Our laboratories run sequencing and focusing gels, and the bench supplies that drive them are worn out.
We need a new electrophoresis power supply for 3000 V, to be made in series.

1. Output up to 3000 V, at least 80 mA and at least 80 W, though not all at once. It holds voltage, current or power constant, whichever limit is met first.
2. The three limits are adjusted separately during a run, with gloved fingers. Leave 12 mm clear between neighbouring adjusters.
3. The tank has two leads with 4 mm shrouded plugs, 19.05 mm apart. They need sockets at least 19 mm deep, rated 5 kV. Plugging in takes up to 20 N each.
4. After a stop the output falls below 60 V within 10 s. The output stops by itself if more than 1 mA leaks to earth.
5. Mains is 115 or 230 V, set at the works for each site. The cord has an IEC C13 connector and is pushed in with up to 50 N. After an overload the user restores the supply without opening it or fetching a spare.
6. A recorder and an outside stop contact share a 15-way D-sub plug with 4-40 screws 33.3 mm apart, pushed in with up to 50 N.
7. It stands on a shelf: at most 225 mm wide, 75 mm high and 370 mm deep over everything that sticks out. One person moves it, so at most 2.5 kg.
8. Rooms are at 4 to 40 °C. The case is wiped with water or 70% ethanol and never immersed. Protection is IP20.
9. We take 1,000 a year, at a works cost of at most 280 euros.
10. The maker is a small instrument shop. Tooling for the whole product may cost 25,000 euros, and one person at a bench assembles each unit.

**Design reasoning**

## What 3000 V and 80 W ask for

I design for 100 mA and 100 W, which leaves room over the brief. With 130 W drawn from the mains, 30 W stays in the case as heat. The mechanical loads are 50 N at the mains inlet, 50 N at the D-sub and 20 N at each output socket. The hard part is keeping mains, 3 kV and earthed metal apart in a box at most 75 mm high.

| Choice | Taken | Rejected, and why |
|---|---|---|
| Raising the voltage | 55 kHz flyback, 94 g of ferrite | 50 Hz transformer: at 100 VA well over 1 kg, which takes the unit past 2.5 kg |
| Reaching 3000 V | four secondaries, each rectified to 750 V, in series | one 3000 V winding: full voltage across one diode, one capacitor and the layers of one coil |
| Case | bent aluminium with one moulded front | two moulded halves: more large moulds from the same 25,000 euros, and no earthed metal round the 3 kV |
| Cooling | 40 mm fan | closed case: at the size limit 30 W / (8 W/m²K x 0.17 m²) = 22 K, so a 62 °C skin in a 40 °C room |

## Storing the energy in a stock core

A stock ETD 44 core and former save a special tool. The primary has 32 turns, the core gap is 0.76 mm and the peak current is about 3.6 A.

- Flux: 4π x 10⁻⁷ x 32 x 3.6 / 0.00076 = 0.19 T, safe for power ferrite, which saturates at about 0.39 T when at 100 °C.
- Power: the 14.7 mm centre leg gives 0.29 mH, so ½ x 0.29 mH x 3.6² x 55 kHz = about 103 W before losses and fringing.
- Switch voltage: with 98 turns a secondary, 750 x 32 / 98 = 245 V is reflected. Added to 358 V of rectified high mains this makes 603 V. The MOSFETs are rated 900 V; the rest is for the leakage spike.

The windings stop 3.25 mm short of each flange, and epoxy fills these margins and covers the secondary by 2.2 mm. Eight unused pins are pulled from the former, and six slots in the board separate the secondary's pins.

## Keeping mains, signals and 3 kV apart

The power board lies flat on seven standoffs. Mains enters at the rear and its wires to the switch follow one wall; the signal ribbon follows the other. The output sockets sit in the plastic front. Polyester film covers the floor under the board, except its left 5 mm, and under the sockets' tails.

The pulse controller works at mains potential. It has its own upright card, so that it can be tried on a low-voltage bench supply before it is soldered in.

The cover is earthed only through the tray and its four screws, and paint insulates. Its turned-in edges are therefore masked with 12 mm tape where they lie on the tray, and the outside with 8 mm rings under the 5.6 mm screw heads. Bare rings alone on the inside would stand off the tray by the thickness of the paint. The bond still needs a test.

## Moving 30 W out of the case

Air enters through 18 floor slots of 24 x 2 mm, 12 ahead of the board and six beside it. It leaves through eight 8.7 mm holes behind the fan. At half the fan's rated 13 m³/h the air warms by 30 / (1.2 x 1005 x 6.5 / 3600) = 14 K.

The bridge and both MOSFETs sit on one heat sink, the two regulators on another. Both are cut from one profile, turned end for end, so one die serves both. The sinks also tie the rear panel to the board. The larger one has an open notch, into which the sleeved mains wires are laid from above.

## A front for gloved hands

Knobs of 15 mm stand 30 mm apart. The control board is notched round the output sockets, so their live tails pass below it. The cover slides on from the rear; three ramped ribs lift its edge onto the bezel's lip.

## Pieces and processes at 1,000 a year

| Piece | Material | Process | What it asks |
|---|---|---|---|
| Cover | aluminium 5052-H32, 2.5 mm | laser, brake, tumble, mask, powder coat | 2.5 mm bend radius; 4 mm holes for M3 allow for four bends; no paint where it meets tray and screw heads |
| Tray | aluminium 5052-H32, 1.5 mm | laser, brake, drill | reliefs at the tabs |
| Rear panel | aluminium 5052-H32, 1.5 mm | laser, tumble | webs wider than the sheet is thick |
| Bezel | ABS V0 | injection moulding | draft, no undercuts |
| Overlay, insulating sheet | polyester film | steel-rule die | webs of 3 mm or more |
| Thermal pad | silicone | steel-rule die | one hole |
| Display filter, spacer | PC, ABS | laser | play in the filter's recess |
| Heat sinks | aluminium 6063-T6 | extrude, saw, drill, tap; mill the larger | metal round each thread |
| Windings, barrier | copper, film | wound on the former | end margins |
| Coil casting | epoxy | poured under vacuum | flanges close the ends |
| Three boards | FR4, 1.6 mm | etch and solder | wide gaps at 3 kV |

## What is bought

Inlet with filter, breaker, fan, D-sub, sockets, potentiometers, keys, display, core, former and fasteners are catalogue parts. A push-to-reset 3 A breaker replaces a fuse, because the user may not need a spare. In the two-pole rocker switch, sprung plungers tip the contacts over centre, for a push of about 5 N.

## Order of assembly

1. Press the fasteners into the tray; add feet and insulating sheet.
2. Build the front and screw it to the empty tray with a long driver from the rear.
3. Wind and cast the transformer. Try the pulse card. Build the power board with its sinks; clamp the MOSFETs before soldering them.
4. Lower the board into the tray and screw it down.
5. Fit the loaded rear panel to tray and sinks.
6. Connect earth and wiring, and tie the wires to the walls.
7. Calibrate, try the trips, slide on the cover and fix it with four screws from below.

## Check against the brief

| Need | Verdict |
|---|---|
| 3000 V, 80 mA, 80 W, three modes | to be tested; designed for 100 mA and 100 W |
| 12 mm between adjusters | met, 15 mm |
| Tank sockets | pitch and depth met: 19.05 mm, 19.5 mm deep; 5 kV by catalogue rating |
| 20 N on a socket | met by calculation: 20 x 11.1 x 43.1 / 54.1 = 177 N mm between the bezel's bottom and top walls, on the 6.85 mm of face left beside one socket, gives 177 / (6.85 x 2.5² / 6) = 25 MPa; ABS yields at about 40 MPa |
| Below 60 V in 10 s | to be tested; estimate 0.8 s |
| Stop at 1 mA to earth | to be tested; set to 0.5 mA |
| 115 or 230 V | to be tested; a wire link inside selects it |
| C13 cord, 50 N on the inlet | fit met, C14 inlet; load met by calculation: 50 x 19.3 x 18.4 / 37.7 = 471 N mm on the 21.9 mm of panel left beside the openings gives 57 MPa; 26 N on the tray's 12 mm tab gives 26 x 5.75 / 4.5 = 33 MPa; yield is about 190 MPa; the other 24 N passes through the larger sink into the board, with at most 24 x 43 / 111 = 9 N of lift on the sink's rear M3 screw |
| Reset by the user | met, push button at the rear |
| D-sub plug, 50 N on it | fit met, 15-way socket with 4-40 posts 33.3 mm apart; load to be tested; its legs are soldered to the board, so panel flex reaches the joints |
| Size | met, 201 x 66 x 333.5 mm with the breaker's button out; 225 x 75 x 370 mm allowed |
| Mass | met, 2.2 kg of at most 2.5 kg |
| 40 °C room | to be tested |
| Wiping | to be tested on the bezel's bare ABS edges |
| IP20 | met, widest opening 8.7 mm, too narrow for the 12 mm test finger |
| Works cost, tooling | not costed; served by the stock core, bought controls, one injection mould and one sink profile |
| One assembler | met; the units are built separately and joined in the tray |

Trade-offs I accept, except where I call them open:

- The mains side and the 3 kV stack first run in the nearly finished unit.
- The red socket's live tail is about 9 mm from a bare strip of floor ahead of the film. This is open: the film's tongue must run 4.3 mm further, to the floor's front edge, and the gap then needs an insulation test.
- The fan's hub covers the inner part of each vent, and its lead starts only about 1.2 mm outside the rotor's sweep. The lead is an open point: it must be fixed to the fan's frame, which the model doesn't show yet.
- The cover weighs about 0.69 kg, nearly a third of the unit.
- The bezel's side walls are 4 mm against a 2.5 mm face, so they cool more slowly.

## Capacitors that stay charged

I do not accept this one, and it holds up the release. The mains capacitors need about three minutes to fall below 60 V (150 kΩ x 680 µF = 102 s), so service staff must wait before opening the case. A second resistor must switch itself across them whenever the mains goes off, so that they are below 60 V before the cover's screws can be out. That need is missed, and the model that follows doesn't have the circuit.

A resistor of 8.2 kΩ would take 8200 x 0.00068 x ln(358 / 60) = 10 s. Left connected by a fault, it would make 358² / 8200 = 16 W of heat. Still to be worked out are how the circuit senses the mains, which switch it uses, how it survives that fault, and where it fits on the power board.

design.py (build123d, millimetres) builds the pieces and their assembly, and ends with product, the parts list, where each made piece names the folder of its shop programs. Its other words: bodies: what moves as one, the first standing still; joins: how the copies of a body hold; joints: a tree, each at 0 in the pose drawn; holds_by: the pair that keeps a setting, or hand, or load; flexible: thin and springy; stops: copies that meet at the end of a range; loops: pins that close a linkage; springs: their two ends; order: each copy with the way it comes from, and how far; show: about six seconds of the product at work; in_place: wound, tied or threaded where it sits; yearly: how many are made in a year; spec: the ratings, loads, sizes and flows of such a product; harnesses: wires and cables with their ends, holds and runs, cut to length. Part 1 of 2:

FILE: design.py
"""Electrophoresis power supply, 3000 V, 100 mA, 100 W. The rear panel's face lies on y = 0, the controls face +y."""
from math import asin, cos, degrees, radians, sin, tan

from build123d import *


UP = (Align.CENTER, Align.CENTER, Align.MIN)
DOWN = (Align.CENTER, Align.CENTER, Align.MAX)

# Cover
CASE_W, CASE_H, COVER_L, COVER_T = 201, 62.5, 300, 2.5
COVER_R = COVER_T  # inside radius of one thickness
RETURN, OVERHANG, EDGE_BREAK = 17, 5.5, 0.4
FOOT_D, FOOT_H = 12, 6
FEET = [(x, y) for x in (-76, 76) for y in (40, 287)]
COVER_SCREWS = [(x, y) for x in (-88.5, 88.5) for y in (20, COVER_L - 2 * OVERHANG - 20)]  # the cover fits either way round
CASE_Z = FOOT_H - COVER_T + CASE_H / 2  # height of the case's middle
M3_CLEAR, COVER_HOLE = 3.4, 4  # the cover's holes allow for its four bends

# Rear panel: places are (x, height over the case's middle)
PANEL_W, PANEL_H, PANEL_T, PANEL_R = 194.5, 56.2, 1.5, 3
NO6_D, NO6_PITCH, NO6_CLEAR = 3.5, 25.4 / 32, 3.9  # 6-32 UNC
SIDE_X = 91
SINK_X, REG_SINK_X, SINK_LOW, SINK_HIGH = 53.3, -40.6, -15, 22
PANEL_SCREWS = [(-SIDE_X, 0), (SIDE_X, 0), (-SINK_X, SINK_HIGH), (SINK_X, SINK_HIGH), (REG_SINK_X, SINK_LOW), (SINK_X, SINK_LOW)]
FAN_AT, FAN_S, FAN_PITCH, FAN_HUB = (-10.4, 8), 40, 32, 26
FAN_T, FAN_BORE = 20, 38
FAN_SCREWS = [(FAN_AT[0] + i * FAN_PITCH / 2, FAN_AT[1] + j * FAN_PITCH / 2) for i in (-1, 1) for j in (-1, 1)]
VENT_D, VENT_CIRCLE, VENTS = 8.7, 28, 8
BREAKER_AT, BREAKER_NECK, BREAKER_BUTTON, RING_D, RING_T = (40.3, 6.5), 9.5, 4.6, 13, 3  # 3/8-27 neck
BREAKER_BODY, BREAKER_TABS, BREAKER_TRAVEL, BREAKER_FLAT = (14.5, 29, 31), 15, 3, 0.8
INLET_AT, INLET_PITCH, INLET_CUT = (72.6, 2.2), 40, (20, 27.5)  # IEC 60320 C14
INLET_PLATE, INLET_FLANGE, INLET_RIM = 0.8, 2.8, 6  # heights over the panel
INLET_PINS = {"L": (-2, 7), "N": (-2, -7), "PE": (2, 0)}
INLET_DEEP = 42  # filter can
INLET_SCREWS = [(INLET_AT[0], INLET_AT[1] + j * INLET_PITCH / 2) for j in (-1, 1)]
AUX_AT, AUX_POSTS, AUX_PITCH, AUX_ROWS = (-70.2, -15), 33.3, 2.74, 2.84  # D-sub DA-15, female
AUX_PINS = [((3.5 - k) * AUX_PITCH, AUX_ROWS / 2) for k in range(8)] + [((3 - k) * AUX_PITCH, -AUX_ROWS / 2) for k in range(7)]
AUX_LEGS = 10.8  # from the flange to the middle of the two rows of legs
NO4_D, NO4_PITCH = 2.85, 25.4 / 40  # 4-40 UNC
POSTS = [(AUX_AT[0] + i * AUX_POSTS / 2, AUX_AT[1]) for i in (-1, 1)]

# Bezel: places are (x, height over the case's middle), depths run back from its face
BEZEL_DEEP, BEZEL_EDGE, WALL, DRAFT = 14, 4, 2.5, 1
FACE_Y = COVER_L - OVERHANG + BEZEL_DEEP
LIP_L, LIP_T, LIP_GAP = 4.5, 1.1, 0.3  # the lip lies under the cover's top and sides
OVERLAY_W, OVERLAY_H, OVERLAY_T = 190, 53, 0.25
ROCKER_AT, ROCKER_CUT, ROCKER_DEEP, ROCKER_TILT = (72, 1), (22.2, 30.4), 17, 8
DISPLAY_AT, WINDOW, FILTER, FILTER_T = (37, 13), (41, 16), (44, 20), 1
SPACER = (38, 7, 3)  # lifts the digits to the filter, so that they are read from above
KEYS = {"display select": (50, -6), "set point": (9, -5), "start": (-79, -5)}
KEY_D, KEY_TALL, KEY_SOCKET, KEY_PLAY, KEY_TRAVEL = 11.5, 5.8, 3.3, 0.5, 0.3  # keys stand through the overlay
KEY_FLANGE = (13.5, 0.8)  # behind the bezel's wall, it keeps a key on its switch
KNOB_X, KNOB_Y, KNOB_PITCH = -37, 13, 30
KNOBS = {"volts": (KNOB_X + KNOB_PITCH, KNOB_Y), "milliamps": (KNOB_X, KNOB_Y), "watts": (KNOB_X - KNOB_PITCH, KNOB_Y)}
LAMPS = [(37, -7 * k) for k in range(3)] + [(27, -16), (9, 7)] + [(x - 11, y + 6) for x, y in KNOBS.values()]
LAMP_HOLE, POT_HOLE, LEAD_IN = 3.3, 7.3, 0.8
JACK_Y, JACK_PITCH, JACK_LONG, JACK_RIM, JACK_D, JACK_FLAT = -16, 19.05, 22, 14.5, 12, 0.6  # 4 mm shrouded sockets
JACKS = [(KNOB_X + i * JACK_PITCH / 2, JACK_Y) for i in (1, -1)]
BOSS_D, BOSS_HOLE, BOSS_DEEP = 6.5, 2.3, 19
BEZEL_SCREWS = [(x, y) for x in (-SIDE_X, SIDE_X) for y in (-15, 15)]
RIBS, RIB_H, RAMP_L, RAMP_H = [-60, 0, 60], 4.6, 8, 3.6  # their ramps lift the cover's front edge onto the lip

# Inside the bought rocker switch: in each pole a sprung plunger sits in the cup of a contact blade and tips it over centre
POLES = {"live": -5.5, "neutral": 5.5}
ROCKER_TABS = [(x, y) for x in POLES.values() for y in (0, 10)]
ROCKER_PIVOT, FULCRUM = 1.1, 15.5  # the pivot over the panel, the blades' fulcrum under the pivot
ROCKER_WELL, POLE_ROOM, LEDGE_DEEP = (20.5, 27.9, 5.7), (5.4, 24, 15.5), 2.9
BLADE_W, BLADE_T, BLADE_H, BLADE_REACH, KEEL_ANGLE, CUP_UP = 5, 0.8, 5.1, 10.5, 60, 4.7
CONTACT_AT, CONTACT_D, CONTACT_H = 8.7, 3, 0.5
PLUNGER_D, PLUNGER_L, PLUNGER_NECK, PLUNGER_PLAY, PLUNGER_TRAVEL = 3.1, 7, 2, 0.05, 0.6
BARREL_D, BARREL_L = 4.8, 9.1
SPRING_WIRE, SPRING_D, SPRING_COILS, SPRING_FREE, SPRING_RATE = 0.35, 2.9, 7, 8.5, 1.3
BLADE_TILT = degrees(asin(FULCRUM * sin(radians(ROCKER_TILT)) / CUP_UP)) - ROCKER_TILT
SPRING_FITTED = CUP_UP * sin(radians(BLADE_TILT)) / sin(radians(ROCKER_TILT)) + PLUNGER_D / 2 - PLUNGER_L

# Tray
TRAY_W, TRAY_H, TRAY_T, TRAY_R = 195, 49, 1.5, 1.5
TAB_REACH, TAB_RELIEF = 12.5, 4
TRAY_REAR, TRAY_FRONT, TRAY_MID = PANEL_T, FACE_Y - BOSS_DEEP, CASE_Z - FOOT_H
REAR_TAB, FRONT_TAB = (TRAY_MID - 6, TRAY_MID + 6), (9, TRAY_H)  # lower and upper edge
FLOOR_W, FLOOR_ENDS = 186, (PANEL_T + 0.2, FACE_Y - BEZEL_DEEP - 0.2)
AIR_SLOT, AIR_PITCH = (24, 2), 4.5  # ahead of the board and beside the fins, under no terminal
AIR_SLOTS = [(AIR_PITCH * k, 272) for k in range(-1, 11)] + [(77 + AIR_PITCH * k, y) for k in range(2) for y in (80, 132, 160)]
CLINCH_M3, STUD_D = 4.2, 4  # holes for pressed-in fasteners
# The flush heads of stud and standoffs sink into the floor and are left out
STANDOFF_H, STUD_AT, LUG_T = 6, (84, 110), 0.8
M3_LOCK_T, NO6_LOCK_T, M4_LOCK_T = 0.4, 0.5, 0.5  # toothed washers DIN 6797
MAINS_TIES, RIBBON_TIES = [(122, 42), (176, 42), (230, 38)], [(190, 44), (240, 37)]  # y and z of the tie mounts
FLOOR_Z = FOOT_H + TRAY_T
SHEET_T, SHEET_X, SHEET_TONGUE = 0.5, -85, (-70, -12, 290)

# Boards
BOARD_T, BOARD_HOLE = 1.6, 3.2
BOARD_X, BOARD_Y = (-90, 71), (3, 252)
STANDOFFS = [(-79, 30), (40, 20), (-79, 135), (53.5, 160), (-79, 246), (53.5, 246), (-26, 99)]
BOARD_Z = FOOT_H + STANDOFF_H
BOARD_TOP = BOARD_Z + BOARD_T
CONTROL_X, CONTROL_H, CONTROL_NOTCH = (-86, 59), 46, (KNOB_X - 21, KNOB_X + 21, -6.5)  # notched round the jacks
CONTROL_SCREWS = [(50, -18), (9, -18), (-79, -18), (-79, 8)]
POT_H, TACT_H, TACT_HEAD = 10, 12, 3.8
CONTROL_DEEP = WALL + POT_H
POT_LEGS, POT_LUGS = [(x, -7.5) for x in (2.5, 0, -2.5)], [(-4.8, 0), (4.8, 0)]
TACT_LEGS = [(x, y) for x in (-2.5, 2.5) for y in (-6.25, 6.25)]
LAMP_LEGS = [(-1.27, 0), (1.27, 0)]
RIBBON_NETS = "+5V GND VMON GND IMON GND DEMAND RUN REMOTE SAFE"
CARD_AT, CARD_W, CARD_Y = (3, 141), 32, (-3.5, 23.5)  # the pulse card stands upright on its header
CARD_NETS = "HOLD COMP PGND SOURCE PGND GATE VCC PGND"
HEADER_PITCH, HEADER_PIN, HEADER_SEAT, HEADER_TAIL = 2.54, 0.64, 4, 3
HEADER_PINS = [((k - 3.5) * HEADER_PITCH, 0) for k in range(8)]
CARD = Pos(*CARD_AT, BOARD_TOP + HEADER_SEAT) * Rot(90, 0, 0) * Pos(0, 0, -BOARD_T - HEADER_PITCH / 2)
DISPLAY_LEGS = [((2.5 - k) * 2.54, -5.08) for k in range(6)] + [((k - 2.5) * 2.54, 5.08) for k in range(6)]

# Heat sinks, both from one profile: the origin is the lower panel screw
SINK_BOSS, SINK_WEB, FIN_T, FIN_PITCH, FIN_REACH = 8, 4, 2, 7, 8
SINK_RISE, SINK_ARM = SINK_HIGH - SINK_LOW, SINK_X + REG_SINK_X  # from the lower screw to the upper ones
SINK_TOP = SINK_RISE + SINK_BOSS / 2
SINK_FOOT = CASE_Z + SINK_LOW - BOARD_TOP
SWITCH_SINK_L, REG_SINK_L = 153, 45
SINK_END_THREAD, SINK_FOOT_THREAD = 10, 7.5
SWITCH_SINK_SCREWS, REG_SINK_SCREWS = [(SINK_X + 1, 22), (SINK_X + 1, 133)], [(REG_SINK_X - 1, 28)]
DEVICE_H, LEG_OFF, PAD_T = 18.7, 2.7, 0.5  # screw over the board, legs off the sink
BRIDGE_Y, MOSFET_Y, REGULATOR_Y = 102, (124, 142), (20, 36)
BRIDGE_LEGS, MOSFET_LEGS, REGULATOR_LEGS = [-7.62, -2.54, 2.54, 7.62], [-5.45, 0, 5.45], [-2.54, 0, 2.54]  # GBU, TO-247, TO-220
PAD_Y, PAD_UP, PAD_DOWN, MOSFET_T = (88, 154), 10, 17, 5  # the pad stands 3 or more past all live metal
CLIP_W, CLIP_T, CLIP_R, CLIP_FOOT, CLIP_RAMP, CLIP_RISE, CLIP_FALL = 10, 0.8, 3.2, 3.5, 12, 35, 15  # rise and fall in degrees
CLIP_UP = SINK_FOOT + SINK_RISE - DEVICE_H  # its screw enters the upper boss
CLIP_CREST = (CLIP_T + CLIP_R * (1 + cos(radians(CLIP_FALL))) - (2 * CLIP_R + CLIP_T) * cos(radians(CLIP_RISE))
              + CLIP_RAMP * sin(radians(CLIP_RISE)))
CLIP_PRESS = 0.3  # its toe is drawn so far into the MOSFET
CLIP_TOE = (CLIP_CREST - PAD_T - MOSFET_T + CLIP_PRESS) / sin(radians(CLIP_FALL))
NOTCH_Y, NOTCH_DEEP = (62, 86), 20  # the mains wires are laid across the switch sink here
RELIEF_X, RELIEF_L, RELIEF_R = 5, 8, 6.5  # the switch sink's arm is cut back round the inlet's upper nut

# Flyback transformer on a stock ETD 44 core and former: the origin is the core's middle, the axis is x
FLYBACK_AT, FLYBACK_H = (18, 190), 20
CORE_W, CORE_L, CORE_T, CORE_WINDOW, CORE_DEEP, CORE_GAP = 44, 22.3, 14.8, 33.3, 16.5, 0.76
BOBBIN_BORE, BOBBIN_D, BOBBIN_L, FLANGE_D, FLANGE_T = 15.4, 17.5, 29.5, 32.4, 1.35
BOBBIN_BASE, RAIL_H, RAIL_FOOT, WIRE_SLOT = (49.6, 52), 7.6, 2.5, (5, 2.6)
PIN_D, PIN_L, PIN_X, PIN_PITCH, PIN_TOP = 1, 12, 17.78, 5.08, -11.5  # the eight unused pins are pulled, for creepage
FLYBACK_PINS = [(PIN_X, 4 * PIN_PITCH), (PIN_X, -4 * PIN_PITCH)] + [(-PIN_X, k * PIN_PITCH) for k in range(-4, 5) if k]
FLYBACK_NETS = "BUS DRAIN FOOT A1 H1 A2 H2 A3 H3 A4"  # DRAIN and the A ends are in phase
PIN_SLOT, PIN_SLOTS = (7, 1.2), [(-PIN_X, side * (k + 0.5) * PIN_PITCH) for side in (-1, 1) for k in (1, 2, 3)]  # in the board, for creepage
PRIMARY_D, BARRIER_D, SECONDARY_D = 22, 24, 28
WINDING_L, BARRIER_L = 23, 25
FLYBACK = Pos(*FLYBACK_AT, BOARD_TOP + FLYBACK_H)


def rear(at, out=0):
    """A place on the rear panel; z points out of it."""
    return Pos(at[0], -out, CASE_Z + at[1]) * Rot(90, 0, 0)


def front(at, deep=0):
    """A place behind the bezel's face; z points to the user."""
    return Pos(at[0], FACE_Y - deep, CASE_Z + at[1]) * Rot(-90, 0, 0)


def behind(at, deep=0):
    """A place behind the bezel's face; z points into the case."""
    return rear(at, deep - FACE_Y)


def on_switch_sink(y, out=0):
    return Plane((SINK_X - SINK_BOSS / 2 - out, y, BOARD_TOP + DEVICE_H), (0, -1, 0), (-1, 0, 0)).location


def on_regulator_sink(y, out=0):
    return Plane((REG_SINK_X + SINK_BOSS / 2 + out, y, BOARD_TOP + DEVICE_H), (0, 1, 0), (1, 0, 0)).location


def tie_places():
    """On the right wall, then on the left; z points away from the wall."""
    walls = ((1, MAINS_TIES), (-1, RIBBON_TIES))
    return [Pos(side * (TRAY_W / 2 - TRAY_T), y, z) * Rot(0, -90 * side, 90) for side, places in walls for y, z in places]


def rocker_place():
    return front(ROCKER_AT, -OVERLAY_T - ROCKER_PIVOT) * Rot(-ROCKER_TILT, 0, 0)


def plunger_place(x):
    return rocker_place() * Pos(x, 0, -SPRING_FITTED)


def blade_place(x):
    return front(ROCKER_AT, FULCRUM - OVERLAY_T - ROCKER_PIVOT) * Pos(x, 0) * Rot(BLADE_TILT, 0, 0)


def about(at, offsets):
    return [(at[0] + x, at[1] + y) for x, y in offsets]


def device_legs(place, legs):
    return [tuple((place * Pos(x, 0, LEG_OFF)).position)[:2] for x in legs]


def drilled(d, places):
    return [(d, place) for place in places]


# Plated holes of the parts that are pieces of their own, from pin 1 on
POWER_LEGS = {
    "T1": drilled(1.2, about(FLYBACK_AT, FLYBACK_PINS)),
    "D1": drilled(1.6, device_legs(on_switch_sink(BRIDGE_Y, PAD_T), BRIDGE_LEGS)),
    **{f"Q{k}": drilled(1.7, device_legs(on_switch_sink(y, PAD_T), MOSFET_LEGS)) for k, y in enumerate(MOSFET_Y, 1)},
    **{f"U{k}": drilled(1.1, device_legs(on_regulator_sink(y), REGULATOR_LEGS)) for k, y in enumerate(REGULATOR_Y, 5)},
    "J2": drilled(1, about((AUX_AT[0], PANEL_T + AUX_LEGS), AUX_PINS)),
    "J7": drilled(1, about(CARD_AT, HEADER_PINS)),
}
CARD_LEGS = {"J1": drilled(1, HEADER_PINS)}
CONTROL_LEGS = {
    "DS1": drilled(0.8, about(DISPLAY_AT, DISPLAY_LEGS)),
    **{f"RV{k}": drilled(1.1, about(at, POT_LEGS)) + drilled(1.8, about(at, POT_LUGS)) for k, at in enumerate(KNOBS.values(), 1)},
    **{f"SW{k}": drilled(1.2, about(at, TACT_LEGS)) for k, at in enumerate(KEYS.values(), 1)},
    **{f"D{k}": drilled(0.9, about(at, LAMP_LEGS)) for k, at in enumerate(LAMPS, 1)},
}


def box_between(x0, x1, y0, y1):
    with BuildSketch(mode=Mode.PRIVATE) as box:
        with Locations(((x0 + x1) / 2, (y0 + y1) / 2)):
            Rectangle(abs(x1 - x0), abs(y1 - y0))
    return box.sketch


def d_shape(width, height, radius):
    """The outline of a D-sub, wide side up."""
    with BuildSketch(mode=Mode.PRIVATE) as shape:
        Trapezoid(width, height, 80, rotation=180)
        fillet(shape.vertices(), radius)
    return shape.sketch


def flatted(d, flat, play=0):
    """A threaded neck, whose flat keeps it from turning in its panel."""
    with BuildSketch(mode=Mode.PRIVATE) as neck:
        Circle(d / 2 + play)
        add(box_between(-d, d, -d, flat - d / 2 - play), mode=Mode.SUBTRACT)
    return neck.sketch


# Case

def make_cover():
    with BuildPart() as cover:
        with BuildSketch(Plane.XZ):
            with Locations((0, CASE_H / 2)):
                RectangleRounded(CASE_W, CASE_H, COVER_R + COVER_T)
                RectangleRounded(CASE_W - 2 * COVER_T, CASE_H - 2 * COVER_T, COVER_R, mode=Mode.SUBTRACT)
            Rectangle(CASE_W - 2 * RETURN, CASE_H, mode=Mode.SUBTRACT)
        extrude(amount=-COVER_L)
        lips = cover.faces().filter_by(Axis.X).sort_by(SortBy.AREA)[:2]
        fillet([edge for face in cover.faces().filter_by(Axis.Y) + lips for edge in face.edges()], EDGE_BREAK)
        with Locations(*about((0, OVERHANG), COVER_SCREWS)):
            Cylinder(COVER_HOLE / 2, COVER_T, align=UP, mode=Mode.SUBTRACT)
    return cover.part


def make_rear_panel():
    with BuildPart() as panel:
        with BuildSketch():
            RectangleRounded(PANEL_W, PANEL_H, PANEL_R)
            with Locations(*PANEL_SCREWS):
                Circle(NO6_CLEAR / 2, mode=Mode.SUBTRACT)
            with Locations(*FAN_SCREWS, *INLET_SCREWS):
                Circle(M3_CLEAR / 2, mode=Mode.SUBTRACT)
            with Locations(FAN_AT), PolarLocations(VENT_CIRCLE / 2, VENTS, 180 / VENTS):
                Circle(VENT_D / 2, mode=Mode.SUBTRACT)
            with Locations(BREAKER_AT):
                add(flatted(BREAKER_NECK, BREAKER_FLAT, 0.15), mode=Mode.SUBTRACT)
            with Locations(INLET_AT):
                RectangleRounded(*INLET_CUT, 2, mode=Mode.SUBTRACT)
            with Locations(AUX_AT):
                add(d_shape(28.8, 11, 3), mode=Mode.SUBTRACT)
            with Locations(*POSTS):
                Circle(1.55, mode=Mode.SUBTRACT)
        extrude(amount=-PANEL_T)
    return panel.part


def floor_holes():
    with BuildSketch(mode=Mode.PRIVATE) as holes:
        with Locations(*STANDOFFS, *COVER_SCREWS):
            Circle(CLINCH_M3 / 2)
        with Locations(STUD_AT):
            Circle(STUD_D / 2)
        with Locations(*AIR_SLOTS):
            SlotOverall(*AIR_SLOT, rotation=90)
    return holes.sketch


def make_tray():
    half, outer = TRAY_W / 2, TRAY_R + TRAY_T
    with BuildPart() as tray:
        with BuildSketch(Plane.XZ.offset(-TRAY_REAR - TAB_RELIEF)):  # floor and walls
            with Locations((0, TRAY_H)):
                RectangleRounded(TRAY_W, 2 * TRAY_H, outer)
                RectangleRounded(TRAY_W - 2 * TRAY_T, 2 * (TRAY_H - TRAY_T), TRAY_R, mode=Mode.SUBTRACT)
            add(box_between(-half, half, 0, TRAY_H), mode=Mode.INTERSECT)
        extrude(amount=TRAY_REAR + 2 * TAB_RELIEF - TRAY_FRONT)
        with BuildSketch():
            add(box_between(-FLOOR_W / 2, FLOOR_W / 2, *FLOOR_ENDS))
        extrude(amount=TRAY_T)
        for y, inward, (low, high) in ((TRAY_REAR, 1, REAR_TAB), (TRAY_FRONT, -1, FRONT_TAB)):  # tabs on the walls' ends
            with BuildSketch(Plane.XY.offset(low)):
                with Locations((0, y + inward * TAB_REACH)):
                    RectangleRounded(TRAY_W, 2 * TAB_REACH, outer)
                    RectangleRounded(TRAY_W - 2 * TRAY_T, 2 * (TAB_REACH - TRAY_T), TRAY_R, mode=Mode.SUBTRACT)
                add(box_between(half - TAB_REACH, half, y, y + inward * TAB_RELIEF), mode=Mode.INTERSECT)
                mirror(about=Plane.YZ)
            extrude(amount=high - low)
        extrude(floor_holes(), TRAY_T, dir=(0, 0, 1), mode=Mode.SUBTRACT)
        with Locations(*[Location((x, TRAY_REAR, TRAY_MID), (90, 0, 0)) for x in (-SIDE_X, SIDE_X)]):
            Cylinder(NO6_CLEAR / 2, 2 * TRAY_T, mode=Mode.SUBTRACT)
        with Locations(*[Location((x, TRAY_FRONT, TRAY_MID + y), (90, 0, 0)) for x, y in BEZEL_SCREWS]):
            Cylinder(M3_CLEAR / 2, 2 * TRAY_T, mode=Mode.SUBTRACT)
    return tray.part


def make_insulating_sheet():
    left, right, end = SHEET_TONGUE
    with BuildPart() as sheet:
        with BuildSketch() as outline:
            add(box_between(SHEET_X, BOARD_X[1] + 4, BOARD_Y[0], BOARD_Y[1] + 2))
            add(box_between(left, right, BOARD_Y[1], end))  # under the jacks
            fillet(outline.vertices(), 3)
            with Locations(*STANDOFFS):
                Circle(CLINCH_M3 / 2 + 0.3, mode=Mode.SUBTRACT)
        extrude(amount=SHEET_T)
    return sheet.part


def control_openings(rocker_room, key_play, pot_hole, lamp_hole):
    with BuildSketch(mode=Mode.PRIVATE) as openings:
        with Locations(ROCKER_AT):
            Rectangle(ROCKER_CUT[0], ROCKER_CUT[1] + rocker_room)
        with Locations(DISPLAY_AT):
            RectangleRounded(*WINDOW, 1)
        for places, d in ((KEYS.values(), KEY_D + 2 * key_play), (KNOBS.values(), pot_hole), (LAMPS, lamp_hole)):
            with Locations(*places):
                Circle(d / 2)
    return openings.sketch


def bezel_skin(inset, radius, back, face, edge):
    """The bezel's outside or its room: drafted from the back to the face, where its edge is rounded."""
    with BuildPart(mode=Mode.PRIVATE) as skin:
        with BuildSketch(Plane.XY.offset(back)):
            RectangleRounded(CASE_W - 2 * inset, CASE_H - 2 * inset, radius)
        extrude(amount=face - back, taper=DRAFT)
        fillet(skin.edges().group_by(Axis.Z)[0], edge)
    return skin.part


def bezel_room():
    return bezel_skin(COVER_T + LIP_GAP + LIP_T, 1.6, BEZEL_DEEP + LIP_L, WALL, 1)


def make_bezel():
    lip_x, lip_y, lip_end = CASE_W / 2 - COVER_T - LIP_GAP, CASE_H / 2 - COVER_T - LIP_GAP, BEZEL_DEEP + LIP_L
    with BuildPart() as bezel:
        add(bezel_skin(0, COVER_R + COVER_T, BEZEL_DEEP, 0, BEZEL_EDGE))
        with BuildSketch(Plane.XY.offset(BEZEL_DEEP)) as lip:  # it ends above the tray's floor
            add(box_between(-lip_x, lip_x, COVER_R - lip_y, lip_y))
            fillet(lip.vertices().group_by(Axis.Y)[-1], COVER_R - LIP_GAP)
        extrude(amount=LIP_L, taper=DRAFT * 0.6)
        chamfer(bezel.edges().group_by(Axis.Z)[-1], 0.4)
        add(bezel_room(), mode=Mode.SUBTRACT)
        for places, top in ((CONTROL_SCREWS, CONTROL_DEEP), (BEZEL_SCREWS, BOSS_DEEP)):
            with Locations(*[(x, y, WALL) for x, y in places]):
                Cone(BOSS_D / 2, BOSS_D / 2 - 0.25, top - WALL, align=UP)
                Cone(BOSS_HOLE / 2 - 0.08, BOSS_HOLE / 2 + 0.08, top - WALL, align=UP, mode=Mode.SUBTRACT)
        with BuildSketch(Plane.XY.offset(WALL)):  # ribs under the top wall
            with Locations(*[(x, lip_y) for x in RIBS]):
                Rectangle(1.8, RIB_H, align=(Align.CENTER, Align.MAX))
        extrude(amount=lip_end + RAMP_L - WALL, taper=DRAFT * 0.6)
        with BuildSketch(Plane.YZ):  # their ramps
            Polygon((lip_y, lip_end), (lip_y, lip_end + RAMP_L), (lip_y - RAMP_H, lip_end + RAMP_L), align=None)
        extrude(amount=lip_x, both=True, mode=Mode.SUBTRACT)
        with BuildSketch():
            add(control_openings(0, KEY_PLAY, POT_HOLE, LAMP_HOLE))
            with Locations(*JACKS):
                add(flatted(JACK_D, JACK_FLAT, 0.1))
        extrude(amount=WALL, mode=Mode.SUBTRACT)
        for places, d in ((KNOBS.values(), POT_HOLE), (LAMPS, LAMP_HOLE)):  # lead-ins
            with Locations(*[(x, y, WALL) for x, y in places]):
                Cone(d / 2, d / 2 + 0.6, LEAD_IN, align=DOWN, mode=Mode.SUBTRACT)
        with BuildSketch():  # seat of the filter
            with Locations(DISPLAY_AT):
                RectangleRounded(FILTER[0] + 0.4, FILTER[1] + 0.4, 1.2)
        extrude(amount=FILTER_T, mode=Mode.SUBTRACT)
    return bezel.part


def make_overlay():
    with BuildPart() as overlay:
        with BuildSketch():
            RectangleRounded(OVERLAY_W, OVERLAY_H, 2)
            add(control_openings(1.2, KEY_PLAY + 0.3, 12.4, 4), mode=Mode.SUBTRACT)  # the rocker's snaps and the nuts pass it
            with Locations(*JACKS):
                Circle(JACK_RIM / 2 + 0.25, mode=Mode.SUBTRACT)
        extrude(amount=OVERLAY_T)
    return overlay.part


def make_display_filter():
    with BuildPart() as pane:
        with BuildSketch():
            RectangleRounded(*FILTER, 1)
        extrude(amount=FILTER_T)
    return pane.part


def make_display_spacer():
    with BuildPart() as spacer:
        with BuildSketch():
            RectangleRounded(*SPACER[:2], 1)
        extrude(amount=SPACER[2])
    return spacer.part


# Boards and heat sinks

def power_outline():
    with BuildSketch(mode=Mode.PRIVATE) as outline:
        add(box_between(*BOARD_X, *BOARD_Y))
        fillet(outline.vertices(), 2)
        with Locations(*about(FLYBACK_AT, PIN_SLOTS)):
            SlotOverall(*PIN_SLOT, mode=Mode.SUBTRACT)
    return outline.sketch


def card_outline():
    with BuildSketch(mode=Mode.PRIVATE) as outline:
        add(box_between(-CARD_W / 2, CARD_W / 2, *CARD_Y))
        fillet(outline.vertices(), 1)
    return outline.sketch


def control_outline():
    with BuildSketch(mode=Mode.PRIVATE) as outline:
        add(box_between(*CONTROL_X, -CONTROL_H / 2, CONTROL_H / 2))
        add(box_between(*CONTROL_NOTCH, -CONTROL_H), mode=Mode.SUBTRACT)
        fillet(outline.vertices(), 2)
    return outline.sketch


def bare_board(outline, screws, legs):
    with BuildPart() as board:
        with BuildSketch():
            add(outline)
            for d, place in sum(legs.values(), drilled(BOARD_HOLE, screws)):
                with Locations(place):
                    Circle(d / 2, mode=Mode.SUBTRACT)
        extrude(amount=BOARD_T)
    return board.part


def make_power_board():
    return bare_board(power_outline(), STANDOFFS + SWITCH_SINK_SCREWS + REG_SINK_SCREWS, POWER_LEGS)


def make_pulse_card():
    return bare_board(card_outline(), [], CARD_LEGS)


def make_control_board():
    return bare_board(control_outline(), CONTROL_SCREWS, CONTROL_LEGS)


def sink_section(side):
    """A web with a flat face for the devices, fins toward side, and bosses for the panel screws."""
    half = SINK_BOSS / 2
    with BuildSketch(mode=Mode.PRIVATE) as section:
        add(box_between(-side * half, side * (SINK_WEB - half), 0, SINK_TOP))
        add(box_between(-side * (half - 2), side * half, -SINK_FOOT, 0))  # foot, set back from the devices' legs
        add(box_between(0, side * SINK_ARM, SINK_TOP - FIN_T, SINK_TOP))  # arm
        with Locations((0, 0), (0, SINK_RISE), (side * SINK_ARM, SINK_RISE)):
            Rectangle(SINK_BOSS, SINK_BOSS)
        for y in [DEVICE_H - SINK_FOOT + (k + 0.5) * FIN_PITCH for k in range(-1, 3)]:
            add(box_between(0, side * FIN_REACH, y - FIN_T / 2, y + FIN_T / 2))
        fillet(section.vertices(), 0.6)
    return section.sketch


def switch_sink():
    """Side, length, upper screw, foot screws, and the screws across: y, and height over the devices."""
    return 1, SWITCH_SINK_L, 0, about((-SINK_X, -PANEL_T), SWITCH_SINK_SCREWS), [(BRIDGE_Y, 0), *[(y, CLIP_UP) for y in MOSFET_Y]]


def regulator_sink():
    """The same profile, turned end for end."""
    return -1, REG_SINK_L, -SINK_ARM, about((-REG_SINK_X, -PANEL_T), REG_SINK_SCREWS), [(y, 0) for y in REGULATOR_Y]


def heat_sink(side, length, upper_x, feet, across):
    with BuildPart() as sink:
        extrude(sink_section(side), length, dir=(0, 0, -1))
        with Locations((0, 0), (upper_x, SINK_RISE)):
            Cylinder(NO6_D / 2, SINK_END_THREAD, align=DOWN, mode=Mode.SUBTRACT)
        with Locations(*[Location((x, -SINK_FOOT, -y), (90, 0, 0)) for x, y in feet]):
            Cylinder(1.5, SINK_FOOT_THREAD, align=DOWN, mode=Mode.SUBTRACT)
        with Locations(*[Location((0, DEVICE_H - SINK_FOOT + up, PANEL_T - y), (0, 90, 0)) for y, up in across]):
            Cylinder(1.5, SINK_BOSS + 2, mode=Mode.SUBTRACT)
    return sink.part


def make_switch_sink():
    top = Plane.XZ.offset(-SINK_TOP)
    with BuildPart() as sink:
        add(heat_sink(*switch_sink()))
        with BuildSketch(top):
            add(box_between(-SINK_BOSS, 2 * SINK_ARM, *[PANEL_T - y for y in NOTCH_Y]))
        extrude(amount=NOTCH_DEEP, mode=Mode.SUBTRACT)
        with BuildSketch(top):
            with Locations((RELIEF_X, 0)):
                RectangleRounded(2 * SINK_ARM, 2 * RELIEF_L, RELIEF_R, align=(Align.MIN, Align.CENTER))
        extrude(amount=SINK_BOSS, mode=Mode.SUBTRACT)
    return sink.part


def make_regulator_sink():
    return heat_sink(*regulator_sink())


def make_thermal_pad():
    """Its origin is the bridge's screw; it is unbroken under the MOSFETs."""
    with BuildPart() as pad:
        with BuildSketch() as outline:
            add(box_between(*[BRIDGE_Y - y for y in PAD_Y], -PAD_DOWN, PAD_UP))
            fillet(outline.vertices(), 1)
            Circle(M3_CLEAR / 2, mode=Mode.SUBTRACT)
        extrude(amount=PAD_T)
    return pad.part


# Flyback transformer

def make_core_half():
    """Stock ETD 44; the outer legs end on z = 0, the centre leg half the gap short of it."""
    with BuildPart() as core:
        Box(CORE_T, CORE_W, CORE_L, align=DOWN)
        chamfer(core.edges().filter_by(Axis.Z), 0.5)
        Cylinder(CORE_WINDOW / 2, CORE_DEEP, align=DOWN, mode=Mode.SUBTRACT)
        with Locations((0, 0, -CORE_DEEP)):
            Cylinder(CORE_T / 2 - 0.05, CORE_DEEP - CORE_GAP / 2, align=UP)
    return core.part


def make_bobbin_pin():
    with BuildPart() as pin:
        Cylinder(PIN_D / 2, PIN_L, align=DOWN)
    return pin.part


def make_bobbin():
    """Stock horizontal former: a rail of pins under each flange, with a foot at either end."""
    reach, half = BOBBIN_BASE[0] / 2, BOBBIN_BASE[1] / 2
    with BuildPart() as bobbin:
        with BuildSketch(Plane.YZ.offset(BOBBIN_L / 2)):
            add(box_between(-half, half, -FLYBACK_H, -CORE_T / 2))
            add(box_between(RAIL_FOOT - half, half - RAIL_FOOT, -FLYBACK_H, -CORE_T / 2 - RAIL_H), mode=Mode.SUBTRACT)
            Circle(BOBBIN_D / 2, mode=Mode.SUBTRACT)
        extrude(amount=reach - BOBBIN_L / 2)
        with BuildSketch(Plane.YZ.offset(BOBBIN_L / 2)):
            Circle(FLANGE_D / 2)
        extrude(amount=FLANGE_T)
        with Locations((BOBBIN_L / 2, 0, -BOBBIN_D / 2)), GridLocations(0, PIN_PITCH, 1, 2):  # the other wire slots are left out
            Box(*WIRE_SLOT, FLYBACK_H, align=(Align.MIN, Align.CENTER, Align.MAX), mode=Mode.SUBTRACT)
        mirror(about=Plane.YZ)
        Cylinder(BOBBIN_D / 2, BOBBIN_L, rotation=(0, 90, 0))
        Cylinder(BOBBIN_BORE / 2, 2 * reach, rotation=(0, 90, 0), mode=Mode.SUBTRACT)
        with Locations(*[(x, y, PIN_TOP) for x, y in FLYBACK_PINS]):
            add(make_bobbin_pin(), mode=Mode.SUBTRACT)
    return bobbin.part


def tube(inner, outer, length, align=Align.CENTER):
    with BuildPart() as ring:
        Cylinder(outer / 2, length, align=align)
        Hole(inner / 2)
    return ring.part


def make_primary_winding():
    return tube(BOBBIN_D, PRIMARY_D, WINDING_L)


def make_barrier():
    return tube(PRIMARY_D, BARRIER_D, BARRIER_L)


def make_secondary_winding():
    return tube(BARRIER_D, SECONDARY_D, WINDING_L)


def wound_coil():
    return [Rot(0, 90, 0) * layer for layer in (make_primary_winding(), make_barrier(), make_secondary_winding())]


def make_coil_casting():
    """Resin from flange to flange, which fills the margins and covers the secondary."""
    with BuildPart() as casting:
        add(tube(BOBBIN_D, FLANGE_D, BOBBIN_L), rotation=(0, 90, 0))
        add(wound_coil(), mode=Mode.SUBTRACT)
    return casting.part


# Bought parts: fasteners

def make_screw(d, length, head_d=5.6, head_h=2.4, point=0.35):
    """Pan head with a cross recess."""
    with BuildPart() as screw:
        with BuildSketch(Plane.XZ):
            with BuildLine():
                Polyline((head_d / 2, 0.42 * head_h), (head_d / 2, 0), (d / 2, 0), (d / 2, point - length),
                         (max(d / 2 - point, 0.3), -length), (0, -length), (0, head_h), (0.25 * head_d, head_h))
                RadiusArc((0.25 * head_d, head_h), (head_d / 2, 0.42 * head_h), 0.4 * head_d)
            make_face()
        revolve(axis=Axis.Z)
        with BuildSketch(Plane.XZ, Plane.YZ):
            with Locations((0, head_h)):
                Trapezoid(0.56 * head_d, 0.7 * head_h, 58, rotation=180, align=(Align.CENTER, Align.MIN))
        extrude(amount=0.065 * head_d, both=True, mode=Mode.SUBTRACT)
    return screw.part


def make_nut(d, flats, height):
    with BuildPart() as nut:
        with BuildSketch():
            RegularPolygon(flats / 2, 6, major_radius=False)
            Circle(d / 2, mode=Mode.SUBTRACT)
        extrude(amount=height)
    return nut.part


def make_clinch_nut(d, shank, body):
    # The sheet flows into an undercut behind a serrated ring; the shank is plain and of the hole's size
    with BuildPart() as nut:
        Cylinder(body / 2, 1.5, align=UP)
        Cylinder(shank / 2, 0.9, align=DOWN)
        Cylinder(d / 2, 4, mode=Mode.SUBTRACT)
    return nut.part


def make_toothed_washer(bore, outer, thick):
    with BuildPart() as washer:
        with BuildSketch():
            Circle(outer / 2)
            Circle(bore / 2, mode=Mode.SUBTRACT)
            with PolarLocations(outer / 2, 8):
                Rectangle(outer / 5, outer / 8, mode=Mode.SUBTRACT)
        extrude(amount=thick)
    return washer.part


def make_rod(d, length):
    with BuildPart() as rod:
        Cylinder(d / 2, length, align=UP)
    return rod.part


def make_jack_post():
    with BuildPart() as post:
        with BuildSketch():
            RegularPolygon(4.75 / 2, 6, major_radius=False)
        extrude(amount=4.8)
        Cone(7, 2.2, 4.8, align=UP, mode=Mode.INTERSECT)
        Cylinder(NO4_D / 2, 5, align=DOWN)
        with Locations((0, 0, 1)):
            Cylinder(NO4_D / 2, 4, align=UP, mode=Mode.SUBTRACT)
    return post.part


def make_foot():
    with BuildPart() as foot:
        Cone(FOOT_D / 2 - 1, FOOT_D / 2, FOOT_H, align=UP)
        fillet(foot.edges().group_by(Axis.Z)[0], 1.2)
    return foot.part


def make_tie_mount():
    with BuildPart() as mount:
        Box(19, 19, 1.5, align=UP)
        Box(8, 9, 4.5, align=UP)
        with Locations((0, 0, 1.5)):
            Box(4, 9, 1.8, align=UP, mode=Mode.SUBTRACT)
    return mount.part


# Bought parts: rear panel

def inlet_flange(grown):
    with BuildSketch(mode=Mode.PRIVATE) as flange:
        with BuildLine():
            side = [(2.6 + grown, INLET_PITCH / 2 + 4.8 + grown), (11.5 + grown, 12.5)]
            Polyline(*side, *[(x, -y) for x, y in side[::-1]], *[(-x, -y) for x, y in side], *[(-x, y) for x, y in side[::-1]], close=True)
        make_face()
        fillet(flange.vertices(), 4.5)
    return flange.sketch


def make_inlet_body():
    floor = INLET_RIM - 16.5
    with BuildPart() as body:
        with BuildSketch(Plane.XY.offset(INLET_PLATE)):
            add(inlet_flange(0))
        extrude(amount=INLET_FLANGE - INLET_PLATE)
        with BuildSketch(Plane.XY.offset(INLET_PLATE)):
            RectangleRounded(23.6, 30.5, 4.5)
        extrude(amount=INLET_RIM - INLET_PLATE)
        fillet(body.edges().group_by(Axis.Z)[-1], 0.8)
        with Locations((0, 0, INLET_PLATE)):
            Box(INLET_CUT[0] - 1.6, INLET_CUT[1] - 1.6, INLET_PLATE - floor + 2, align=DOWN)
        with BuildSketch(Plane.XY.offset(floor)) as mouth:  # IEC 60320 C14
            Polygon((-8.3, -12.3), (3.3, -12.3), (8.3, -7.3), (8.3, 7.3), (3.3, 12.3), (-8.3, 12.3), align=None)
            fillet(mouth.vertices().group_by(Axis.X)[0], 2.5)
        extrude(amount=INLET_RIM - floor, mode=Mode.SUBTRACT)
        with Locations(*[(x, y, floor) for x, y in INLET_PINS.values()]):
            Box(4, 2, 4, mode=Mode.SUBTRACT)
        with GridLocations(0, INLET_PITCH, 1, 2):
            Hole(M3_CLEAR / 2)
    return body.part


def make_inlet_can():
    """Flange, filter can, pins and 6.3 tabs."""
    with BuildPart() as can:
        with BuildSketch():
            add(inlet_flange(1))
            with GridLocations(0, INLET_PITCH, 1, 2):
                Circle(M3_CLEAR / 2, mode=Mode.SUBTRACT)
        extrude(amount=INLET_PLATE)
        with BuildSketch():
            RectangleRounded(INLET_CUT[0] - 0.4, INLET_CUT[1] - 0.4, 2)
        extrude(amount=-INLET_DEEP)
        with Locations((0, 0, INLET_RIM - 18.5)):
            Box(INLET_CUT[0] - 1.6, INLET_CUT[1] - 1.6, 20, align=UP, mode=Mode.SUBTRACT)
        for name, (x, y) in INLET_PINS.items():
            with Locations((x, y, INLET_RIM - 18.5)):
                Box(4, 2, 17 if name == "PE" else 14, align=UP)
            chamfer(can.edges(Select.LAST).group_by(Axis.Z)[-1], 0.7)
            with Locations((x, y, -INLET_DEEP)):
                Box(6.3, 0.8, 9, align=DOWN)
    return can.part


def make_breaker():
    with BuildPart() as breaker:
        with Locations((0, 0, -PANEL_T)):
            Box(*BREAKER_BODY, align=DOWN)
        with BuildSketch(Plane.XY.offset(-PANEL_T)):
            add(flatted(BREAKER_NECK, BREAKER_FLAT))
        extrude(amount=PANEL_T + RING_T + 1.2)
        fillet(breaker.edges().group_by(Axis.Z)[-1], 0.8)
        with Locations((0, 0, -8)):
            Cylinder(BREAKER_BUTTON / 2 + 0.1, 20, align=UP, mode=Mode.SUBTRACT)
        with Locations((0, 0, -PANEL_T - BREAKER_BODY[2])), GridLocations(0, BREAKER_TABS, 1, 2):
            Box(6.3, 0.8, 9, align=DOWN)
    return breaker.part


def make_breaker_button():
    with BuildPart() as button:
        with Locations((0, 0, -8)):
            Cylinder(BREAKER_BUTTON / 2, 8 + RING_T + 2, align=UP)
        fillet(button.edges().group_by(Axis.Z)[-1], 0.5)
    return button.part


def make_breaker_ring():
    with BuildPart() as ring:
        Cylinder(RING_D / 2, RING_T, align=UP)
        chamfer(ring.edges().group_by(Axis.Z)[-1], 0.4)
        with PolarLocations(RING_D / 2, 48):  # knurl
            Box(0.35, 0.35, 2 * RING_T, rotation=(0, 0, 45), mode=Mode.SUBTRACT)
        Hole(BREAKER_NECK / 2)
    return ring.part


def make_fan_frame():
    """The outlet face, with the struts, lies on z = 0."""
    with BuildPart() as frame:
        with BuildSketch():
            RectangleRounded(FAN_S, FAN_S, 3.4)
            Circle(FAN_BORE / 2, mode=Mode.SUBTRACT)
            with GridLocations(FAN_PITCH, FAN_PITCH, 2, 2):
                Circle(M3_CLEAR / 2, mode=Mode.SUBTRACT)
        extrude(amount=-FAN_T)
        with BuildSketch():
            Circle(FAN_HUB / 2)
            with PolarLocations((FAN_HUB + FAN_BORE) / 4, 3, -90):
                Rectangle((FAN_BORE - FAN_HUB) / 2 + 1, 2.6)
        extrude(amount=-2)
    return frame.part


def make_fan_rotor():
    with BuildPart() as rotor:
        with Locations((0, 0, -FAN_T / 2 - 1)):
            with PolarLocations((FAN_HUB + FAN_BORE) / 4 - 1, 7):
                Box((FAN_BORE - FAN_HUB) / 2 + 2, 1, FAN_T - 3, rotation=(35, 0, 0))  # flat blades
            Cylinder(FAN_BORE / 2 - 0.6, FAN_T - 3, mode=Mode.INTERSECT)
            Cylinder(FAN_HUB / 2, FAN_T - 3)
    return rotor.part


def make_aux_shell():
    with BuildPart() as shell:
        with BuildSketch():
            RectangleRounded(39.1, 12.5, 1)
            with GridLocations(AUX_POSTS, 0, 2, 1):
                Circle(NO4_D / 2, mode=Mode.SUBTRACT)
        extrude(amount=-1)
        extrude(d_shape(25.7, 7.9, 2.4), 6.2, dir=(0, 0, 1))
        fillet(shell.edges().group_by(Axis.Z)[-1], 0.3)
        extrude(d_shape(24.6, 6.9, 1.9), 7, dir=(0, 0, 1), both=True, mode=Mode.SUBTRACT)
    return shell.part


def make_aux_insert():
    drop = CASE_Z + AUX_AT[1] - BOARD_TOP
    with BuildPart() as insert:
        with BuildSketch(Plane.XY.offset(-1)):
            add(d_shape(24.6, 6.9, 1.9))
            with Locations(*AUX_PINS):
                Circle(0.75, mode=Mode.SUBTRACT)
        extrude(amount=7.3)
        with BuildSketch(Plane.XY.offset(-1)):
            Rectangle(39.1, 2 * drop)
            with GridLocations(AUX_POSTS, 0, 2, 1):
                Circle(NO4_D / 2, mode=Mode.SUBTRACT)
        extrude(amount=-AUX_LEGS - 2)
        with Locations(*[Location((x, -drop, -AUX_LEGS - y), (90, 0, 0)) for x, y in AUX_PINS]):
            Cylinder(0.3, 3, align=UP)
    return insert.part


# Bought parts: power devices, with the origin at the screw hole

def power_device(width, thick, above, below, legs, leg_w, tab=0):
    with BuildPart() as device:
        extrude(box_between(-width / 2, width / 2, -below, above), thick, dir=(0, 0, 1))
        if tab:
            with Locations((0, above / 2 - 1.9, tab)):
                Box(width, above + 3.8, thick, align=UP, mode=Mode.SUBTRACT)
        Hole(1.8)
        with Locations(*[(x, -below, LEG_OFF) for x in legs]):
            Box(leg_w, DEVICE_H - below + 3, 0.5, align=(Align.CENTER, Align.MAX, Align.CENTER))
    return device.part

def make_spring_clip():
    """Its origin is its screw; its toe presses a MOSFET's body onto the pad with about 25 N."""
    with BuildPart() as clip:
        with BuildSketch(Plane.YZ):
            with BuildLine():
                foot = Line((SINK_BOSS / 2, CLIP_T / 2), (-CLIP_FOOT, CLIP_T / 2))
                heel = JernArc(foot @ 1, foot % 1, CLIP_R + CLIP_T / 2, -CLIP_RISE)
                ramp = PolarLine(heel @ 1, CLIP_RAMP, direction=heel % 1)
                crest = JernArc(ramp @ 1, ramp % 1, CLIP_R + CLIP_T / 2, CLIP_RISE + CLIP_FALL)
                PolarLine(crest @ 1, CLIP_TOE, direction=crest % 1)
            trace(line_width=CLIP_T)
        extrude(amount=CLIP_W / 2, both=True)
        Hole(M3_CLEAR / 2)
    return clip.part


def make_header():
    """The pulse card's top lies on z = 0, and the power board's on y = -HEADER_SEAT."""
    knee, corner = (HEADER_PITCH + HEADER_PIN) / 2, (Align.CENTER, Align.MAX, Align.MAX)
    with BuildPart() as header:
        with Locations((0, HEADER_PITCH / 2 - HEADER_SEAT)):
            Box(len(HEADER_PINS) * HEADER_PITCH, HEADER_PITCH, HEADER_PITCH, align=UP)
        with Locations(*[(x, HEADER_PIN / 2, knee) for x, y in HEADER_PINS]):
            Box(HEADER_PIN, HEADER_PIN, HEADER_TAIL + knee, align=corner)
            Box(HEADER_PIN, HEADER_TAIL + HEADER_SEAT + HEADER_PIN / 2, HEADER_PIN, align=corner)
    return header.part


# Bought parts: front

def make_rocker_housing():
    # Its brass tabs, with the cradles and fixed contacts on their inner ends, are drawn in one with it
    fulcrums = [(x, 0, ROCKER_PIVOT - FULCRUM) for x in POLES.values()]
    with BuildPart() as housing:
        with BuildSketch():
            RectangleRounded(25, 32, 1)
        extrude(amount=2.2)
        chamfer(housing.edges().group_by(Axis.Z)[-1], 0.5)
        Box(ROCKER_CUT[0] - 0.3, ROCKER_CUT[1] - 0.3, ROCKER_DEEP, align=DOWN)
        with BuildSketch(Plane.YZ):  # snap wedges
            end, grip = ROCKER_CUT[1] / 2 - 0.2, WALL + OVERLAY_T
            Polygon((end, 0.2 - grip), (end + 0.75, -grip - 0.65), (end, -11), align=None)
            mirror(about=Plane.YZ)
        extrude(amount=5, both=True)
        Box(*ROCKER_WELL[:2], 2 * LEDGE_DEEP, mode=Mode.SUBTRACT)  # a ledge at either end takes a push past the click
        Box(ROCKER_WELL[0], POLE_ROOM[1], ROCKER_WELL[2], align=DOWN, mode=Mode.SUBTRACT)
        with Locations(*[(x, 0) for x in POLES.values()]):
            Box(*POLE_ROOM, align=DOWN, mode=Mode.SUBTRACT)
        with BuildSketch(*[Plane(at, (0, 1, 0), (1, 0, 0)) for at in fulcrums]):  # cradles; the open blade rests on the high flank
            Polygon((0, 0), (-3, 3 / tan(radians(KEEL_ANGLE / 2 + BLADE_TILT))), (-3, -2), (1.5, -2), (1.5, 0.8), align=None)
        extrude(amount=POLE_ROOM[0] / 2, both=True)
        with Locations(*[Pos(at) * Rot(-BLADE_TILT, 0, 0) * Pos(0, CONTACT_AT, BLADE_H - BLADE_T - CONTACT_H) for at in fulcrums]):
            Cylinder(CONTACT_D / 2, 2.6, align=DOWN)  # fixed contacts
        with Locations((0, 0, ROCKER_PIVOT)):
            Cylinder(0.65, 21.4, rotation=(0, 90, 0), mode=Mode.SUBTRACT)
        with Locations(*[(x, y, -ROCKER_DEEP) for x, y in ROCKER_TABS]):
            Box(6.3, 0.8, 9, align=DOWN)
    return housing.part


def make_rocker():
    with BuildPart() as rocker:
        with BuildSketch(Plane.YZ):
            Circle(13.8)
            Polygon((0, 1.4), (-13.8, 3.3), (-13.8, -2), (13.8, -2), (13.8, 3.3), align=None, mode=Mode.INTERSECT)
        extrude(amount=10.1, both=True)
        Cylinder(0.6, 21.3, rotation=(0, 90, 0))
        with Locations(*[(x, 0) for x in POLES.values()]):  # barrels for the springs and plungers
            Cylinder(BARREL_D / 2, BARREL_L, align=DOWN)
            Cylinder(PLUNGER_D / 2 + PLUNGER_PLAY, BARREL_L, align=DOWN, mode=Mode.SUBTRACT)
    return rocker.part


def make_rocker_spring():
    return tube(SPRING_D - 2 * SPRING_WIRE, SPRING_D, SPRING_FITTED, UP)


def make_rocker_plunger():
    """Its origin is the spring's seat; its ball nose is greased."""
    with BuildPart() as plunger:
        Cylinder(PLUNGER_D / 2, PLUNGER_L - PLUNGER_D, align=DOWN)
        with Locations((0, 0, PLUNGER_D / 2 - PLUNGER_L)):
            Cylinder(PLUNGER_NECK / 2, PLUNGER_D, align=UP)
            Sphere(PLUNGER_D / 2)
    return plunger.part


def make_contact_blade():
    """It rocks on the edge of its keel, which is the origin; a wing carries the contact."""
    slope, under = tan(radians(KEEL_ANGLE / 2)), BLADE_H - BLADE_T
    with BuildPart() as blade:
        with BuildSketch(Plane.YZ):
            Polygon((0, 0), (under * slope, under), (BLADE_REACH, under), (BLADE_REACH, BLADE_H), (-BLADE_H * slope, BLADE_H), align=None)
        extrude(amount=BLADE_W / 2, both=True)
        with Locations((0, 0, CUP_UP + PLUNGER_PLAY)):  # cup, with its rim above the ball's middle
            Sphere(PLUNGER_D / 2 + PLUNGER_PLAY, arc_size2=0, align=DOWN, mode=Mode.SUBTRACT)
            Cylinder(PLUNGER_D / 2 + PLUNGER_PLAY, BLADE_T, align=UP, mode=Mode.SUBTRACT)
        with Locations((0, CONTACT_AT, under)):
            Cylinder(CONTACT_D / 2, CONTACT_H, align=DOWN)
    return blade.part


def make_jack_body():
    with BuildPart() as body:
        Cylinder(JACK_RIM / 2, 2.5, align=UP)
        chamfer(body.edges().group_by(Axis.Z)[-1], 0.5)
        extrude(flatted(JACK_D, JACK_FLAT), JACK_LONG, dir=(0, 0, -1))
        Hole(2.1)
        with Locations((0, 0, -1.5)):
            Cylinder(2.5, JACK_LONG, align=DOWN, mode=Mode.SUBTRACT)
        with BuildSketch(Plane.XY.offset(2.5)):  # groove for the 8 mm shroud of a 4 mm safety plug
            Circle(4.15)
            Circle(3.2, mode=Mode.SUBTRACT)
        extrude(amount=-20.5, mode=Mode.SUBTRACT)
    return body.part


def make_jack_contact():
    with BuildPart() as contact:
        with Locations((0, 0, -JACK_LONG)):
            Cylinder(2.5, JACK_LONG - 1.5, align=UP)
            Box(4.8, 0.8, 8, align=DOWN)
        Cylinder(2.02, JACK_LONG - 1, align=DOWN, mode=Mode.SUBTRACT)  # 4 mm socket, 19.5 deep
    return contact.part


def legs_of(places, d, length=3):
    """Legs through the control board, seen from the user's side."""
    with BuildPart(mode=Mode.PRIVATE) as legs:
        with Locations(*[(x, -y) for x, y in places]):
            Cylinder(d / 2, length, align=DOWN)
    return legs.part


def make_pot_body():
    with BuildPart() as body:
        with Locations((0, 1.5)):
            Box(10.6, 13, POT_H, align=UP)
        add(legs_of(POT_LEGS, 0.9))
        with Locations(*POT_LUGS):
            Box(0.4, 1.5, 3, align=DOWN)
        with Locations((0, 0, POT_H)):
            Cylinder(3.5, 5, align=UP)
        with Locations((0, 0, POT_H - 2)):
            Cylinder(3.05, 8, align=UP, mode=Mode.SUBTRACT)
    return body.part


def d_shaft():
    with BuildSketch(mode=Mode.PRIVATE) as section:
        Circle(3)
        with Locations((0, 4.5)):
            Rectangle(6, 6, mode=Mode.SUBTRACT)
    return section.sketch


def make_pot_shaft():
    with BuildPart() as shaft:
        with Locations((0, 0, -1.8)):
            Cylinder(3, 7.3, align=UP)
        extrude(d_shaft(), 15, dir=(0, 0, 1))
    return shaft.part


def make_knob():
    with BuildPart() as knob:
        Cylinder(7.5, 16, align=UP)
        chamfer(knob.edges().group_by(Axis.Z)[-1], 0.8)
        with Locations((0, 0, 3)), PolarLocations(8.3, 6):
            Cylinder(2, 13, align=UP, mode=Mode.SUBTRACT)
        Cylinder(6.1, 2.5, align=UP, mode=Mode.SUBTRACT)  # covers the nut
        extrude(d_shaft(), 12, dir=(0, 0, 1), mode=Mode.SUBTRACT)
        with Locations((0, 4, 16)):
            Box(1, 4.5, 0.8, mode=Mode.SUBTRACT)  # pointer
    return knob.part


def make_tact_body():
    with BuildPart() as body:
        Box(12, 12, 3.5, align=UP)
        Box(6, 13.4, 1.3, align=UP)
        add(legs_of(TACT_LEGS, 0.9))
        with Locations((0, 0, 2.2)):
            Cylinder(3.5, 2, align=UP, mode=Mode.SUBTRACT)
    return body.part


def make_tact_button():
    with BuildPart() as button:
        Box(TACT_HEAD, TACT_HEAD, TACT_H - 4.3, align=DOWN)
        with Locations((0, 0, 4.3 - TACT_H)):
            Cylinder(3.4, 1.6, align=DOWN)
    return button.part


def make_key():
    """Its origin lies on the switch's square head."""
    with BuildPart() as key:
        with Locations((0, 0, -KEY_SOCKET)):
            Cylinder(KEY_D / 2, KEY_TALL, align=UP)
            Cylinder(KEY_FLANGE[0] / 2, KEY_FLANGE[1], align=UP)
        fillet(key.edges().group_by(Axis.Z)[-1], 0.8)
        Box(TACT_HEAD - 0.06, TACT_HEAD - 0.06, KEY_SOCKET, align=DOWN, mode=Mode.SUBTRACT)
    return key.part
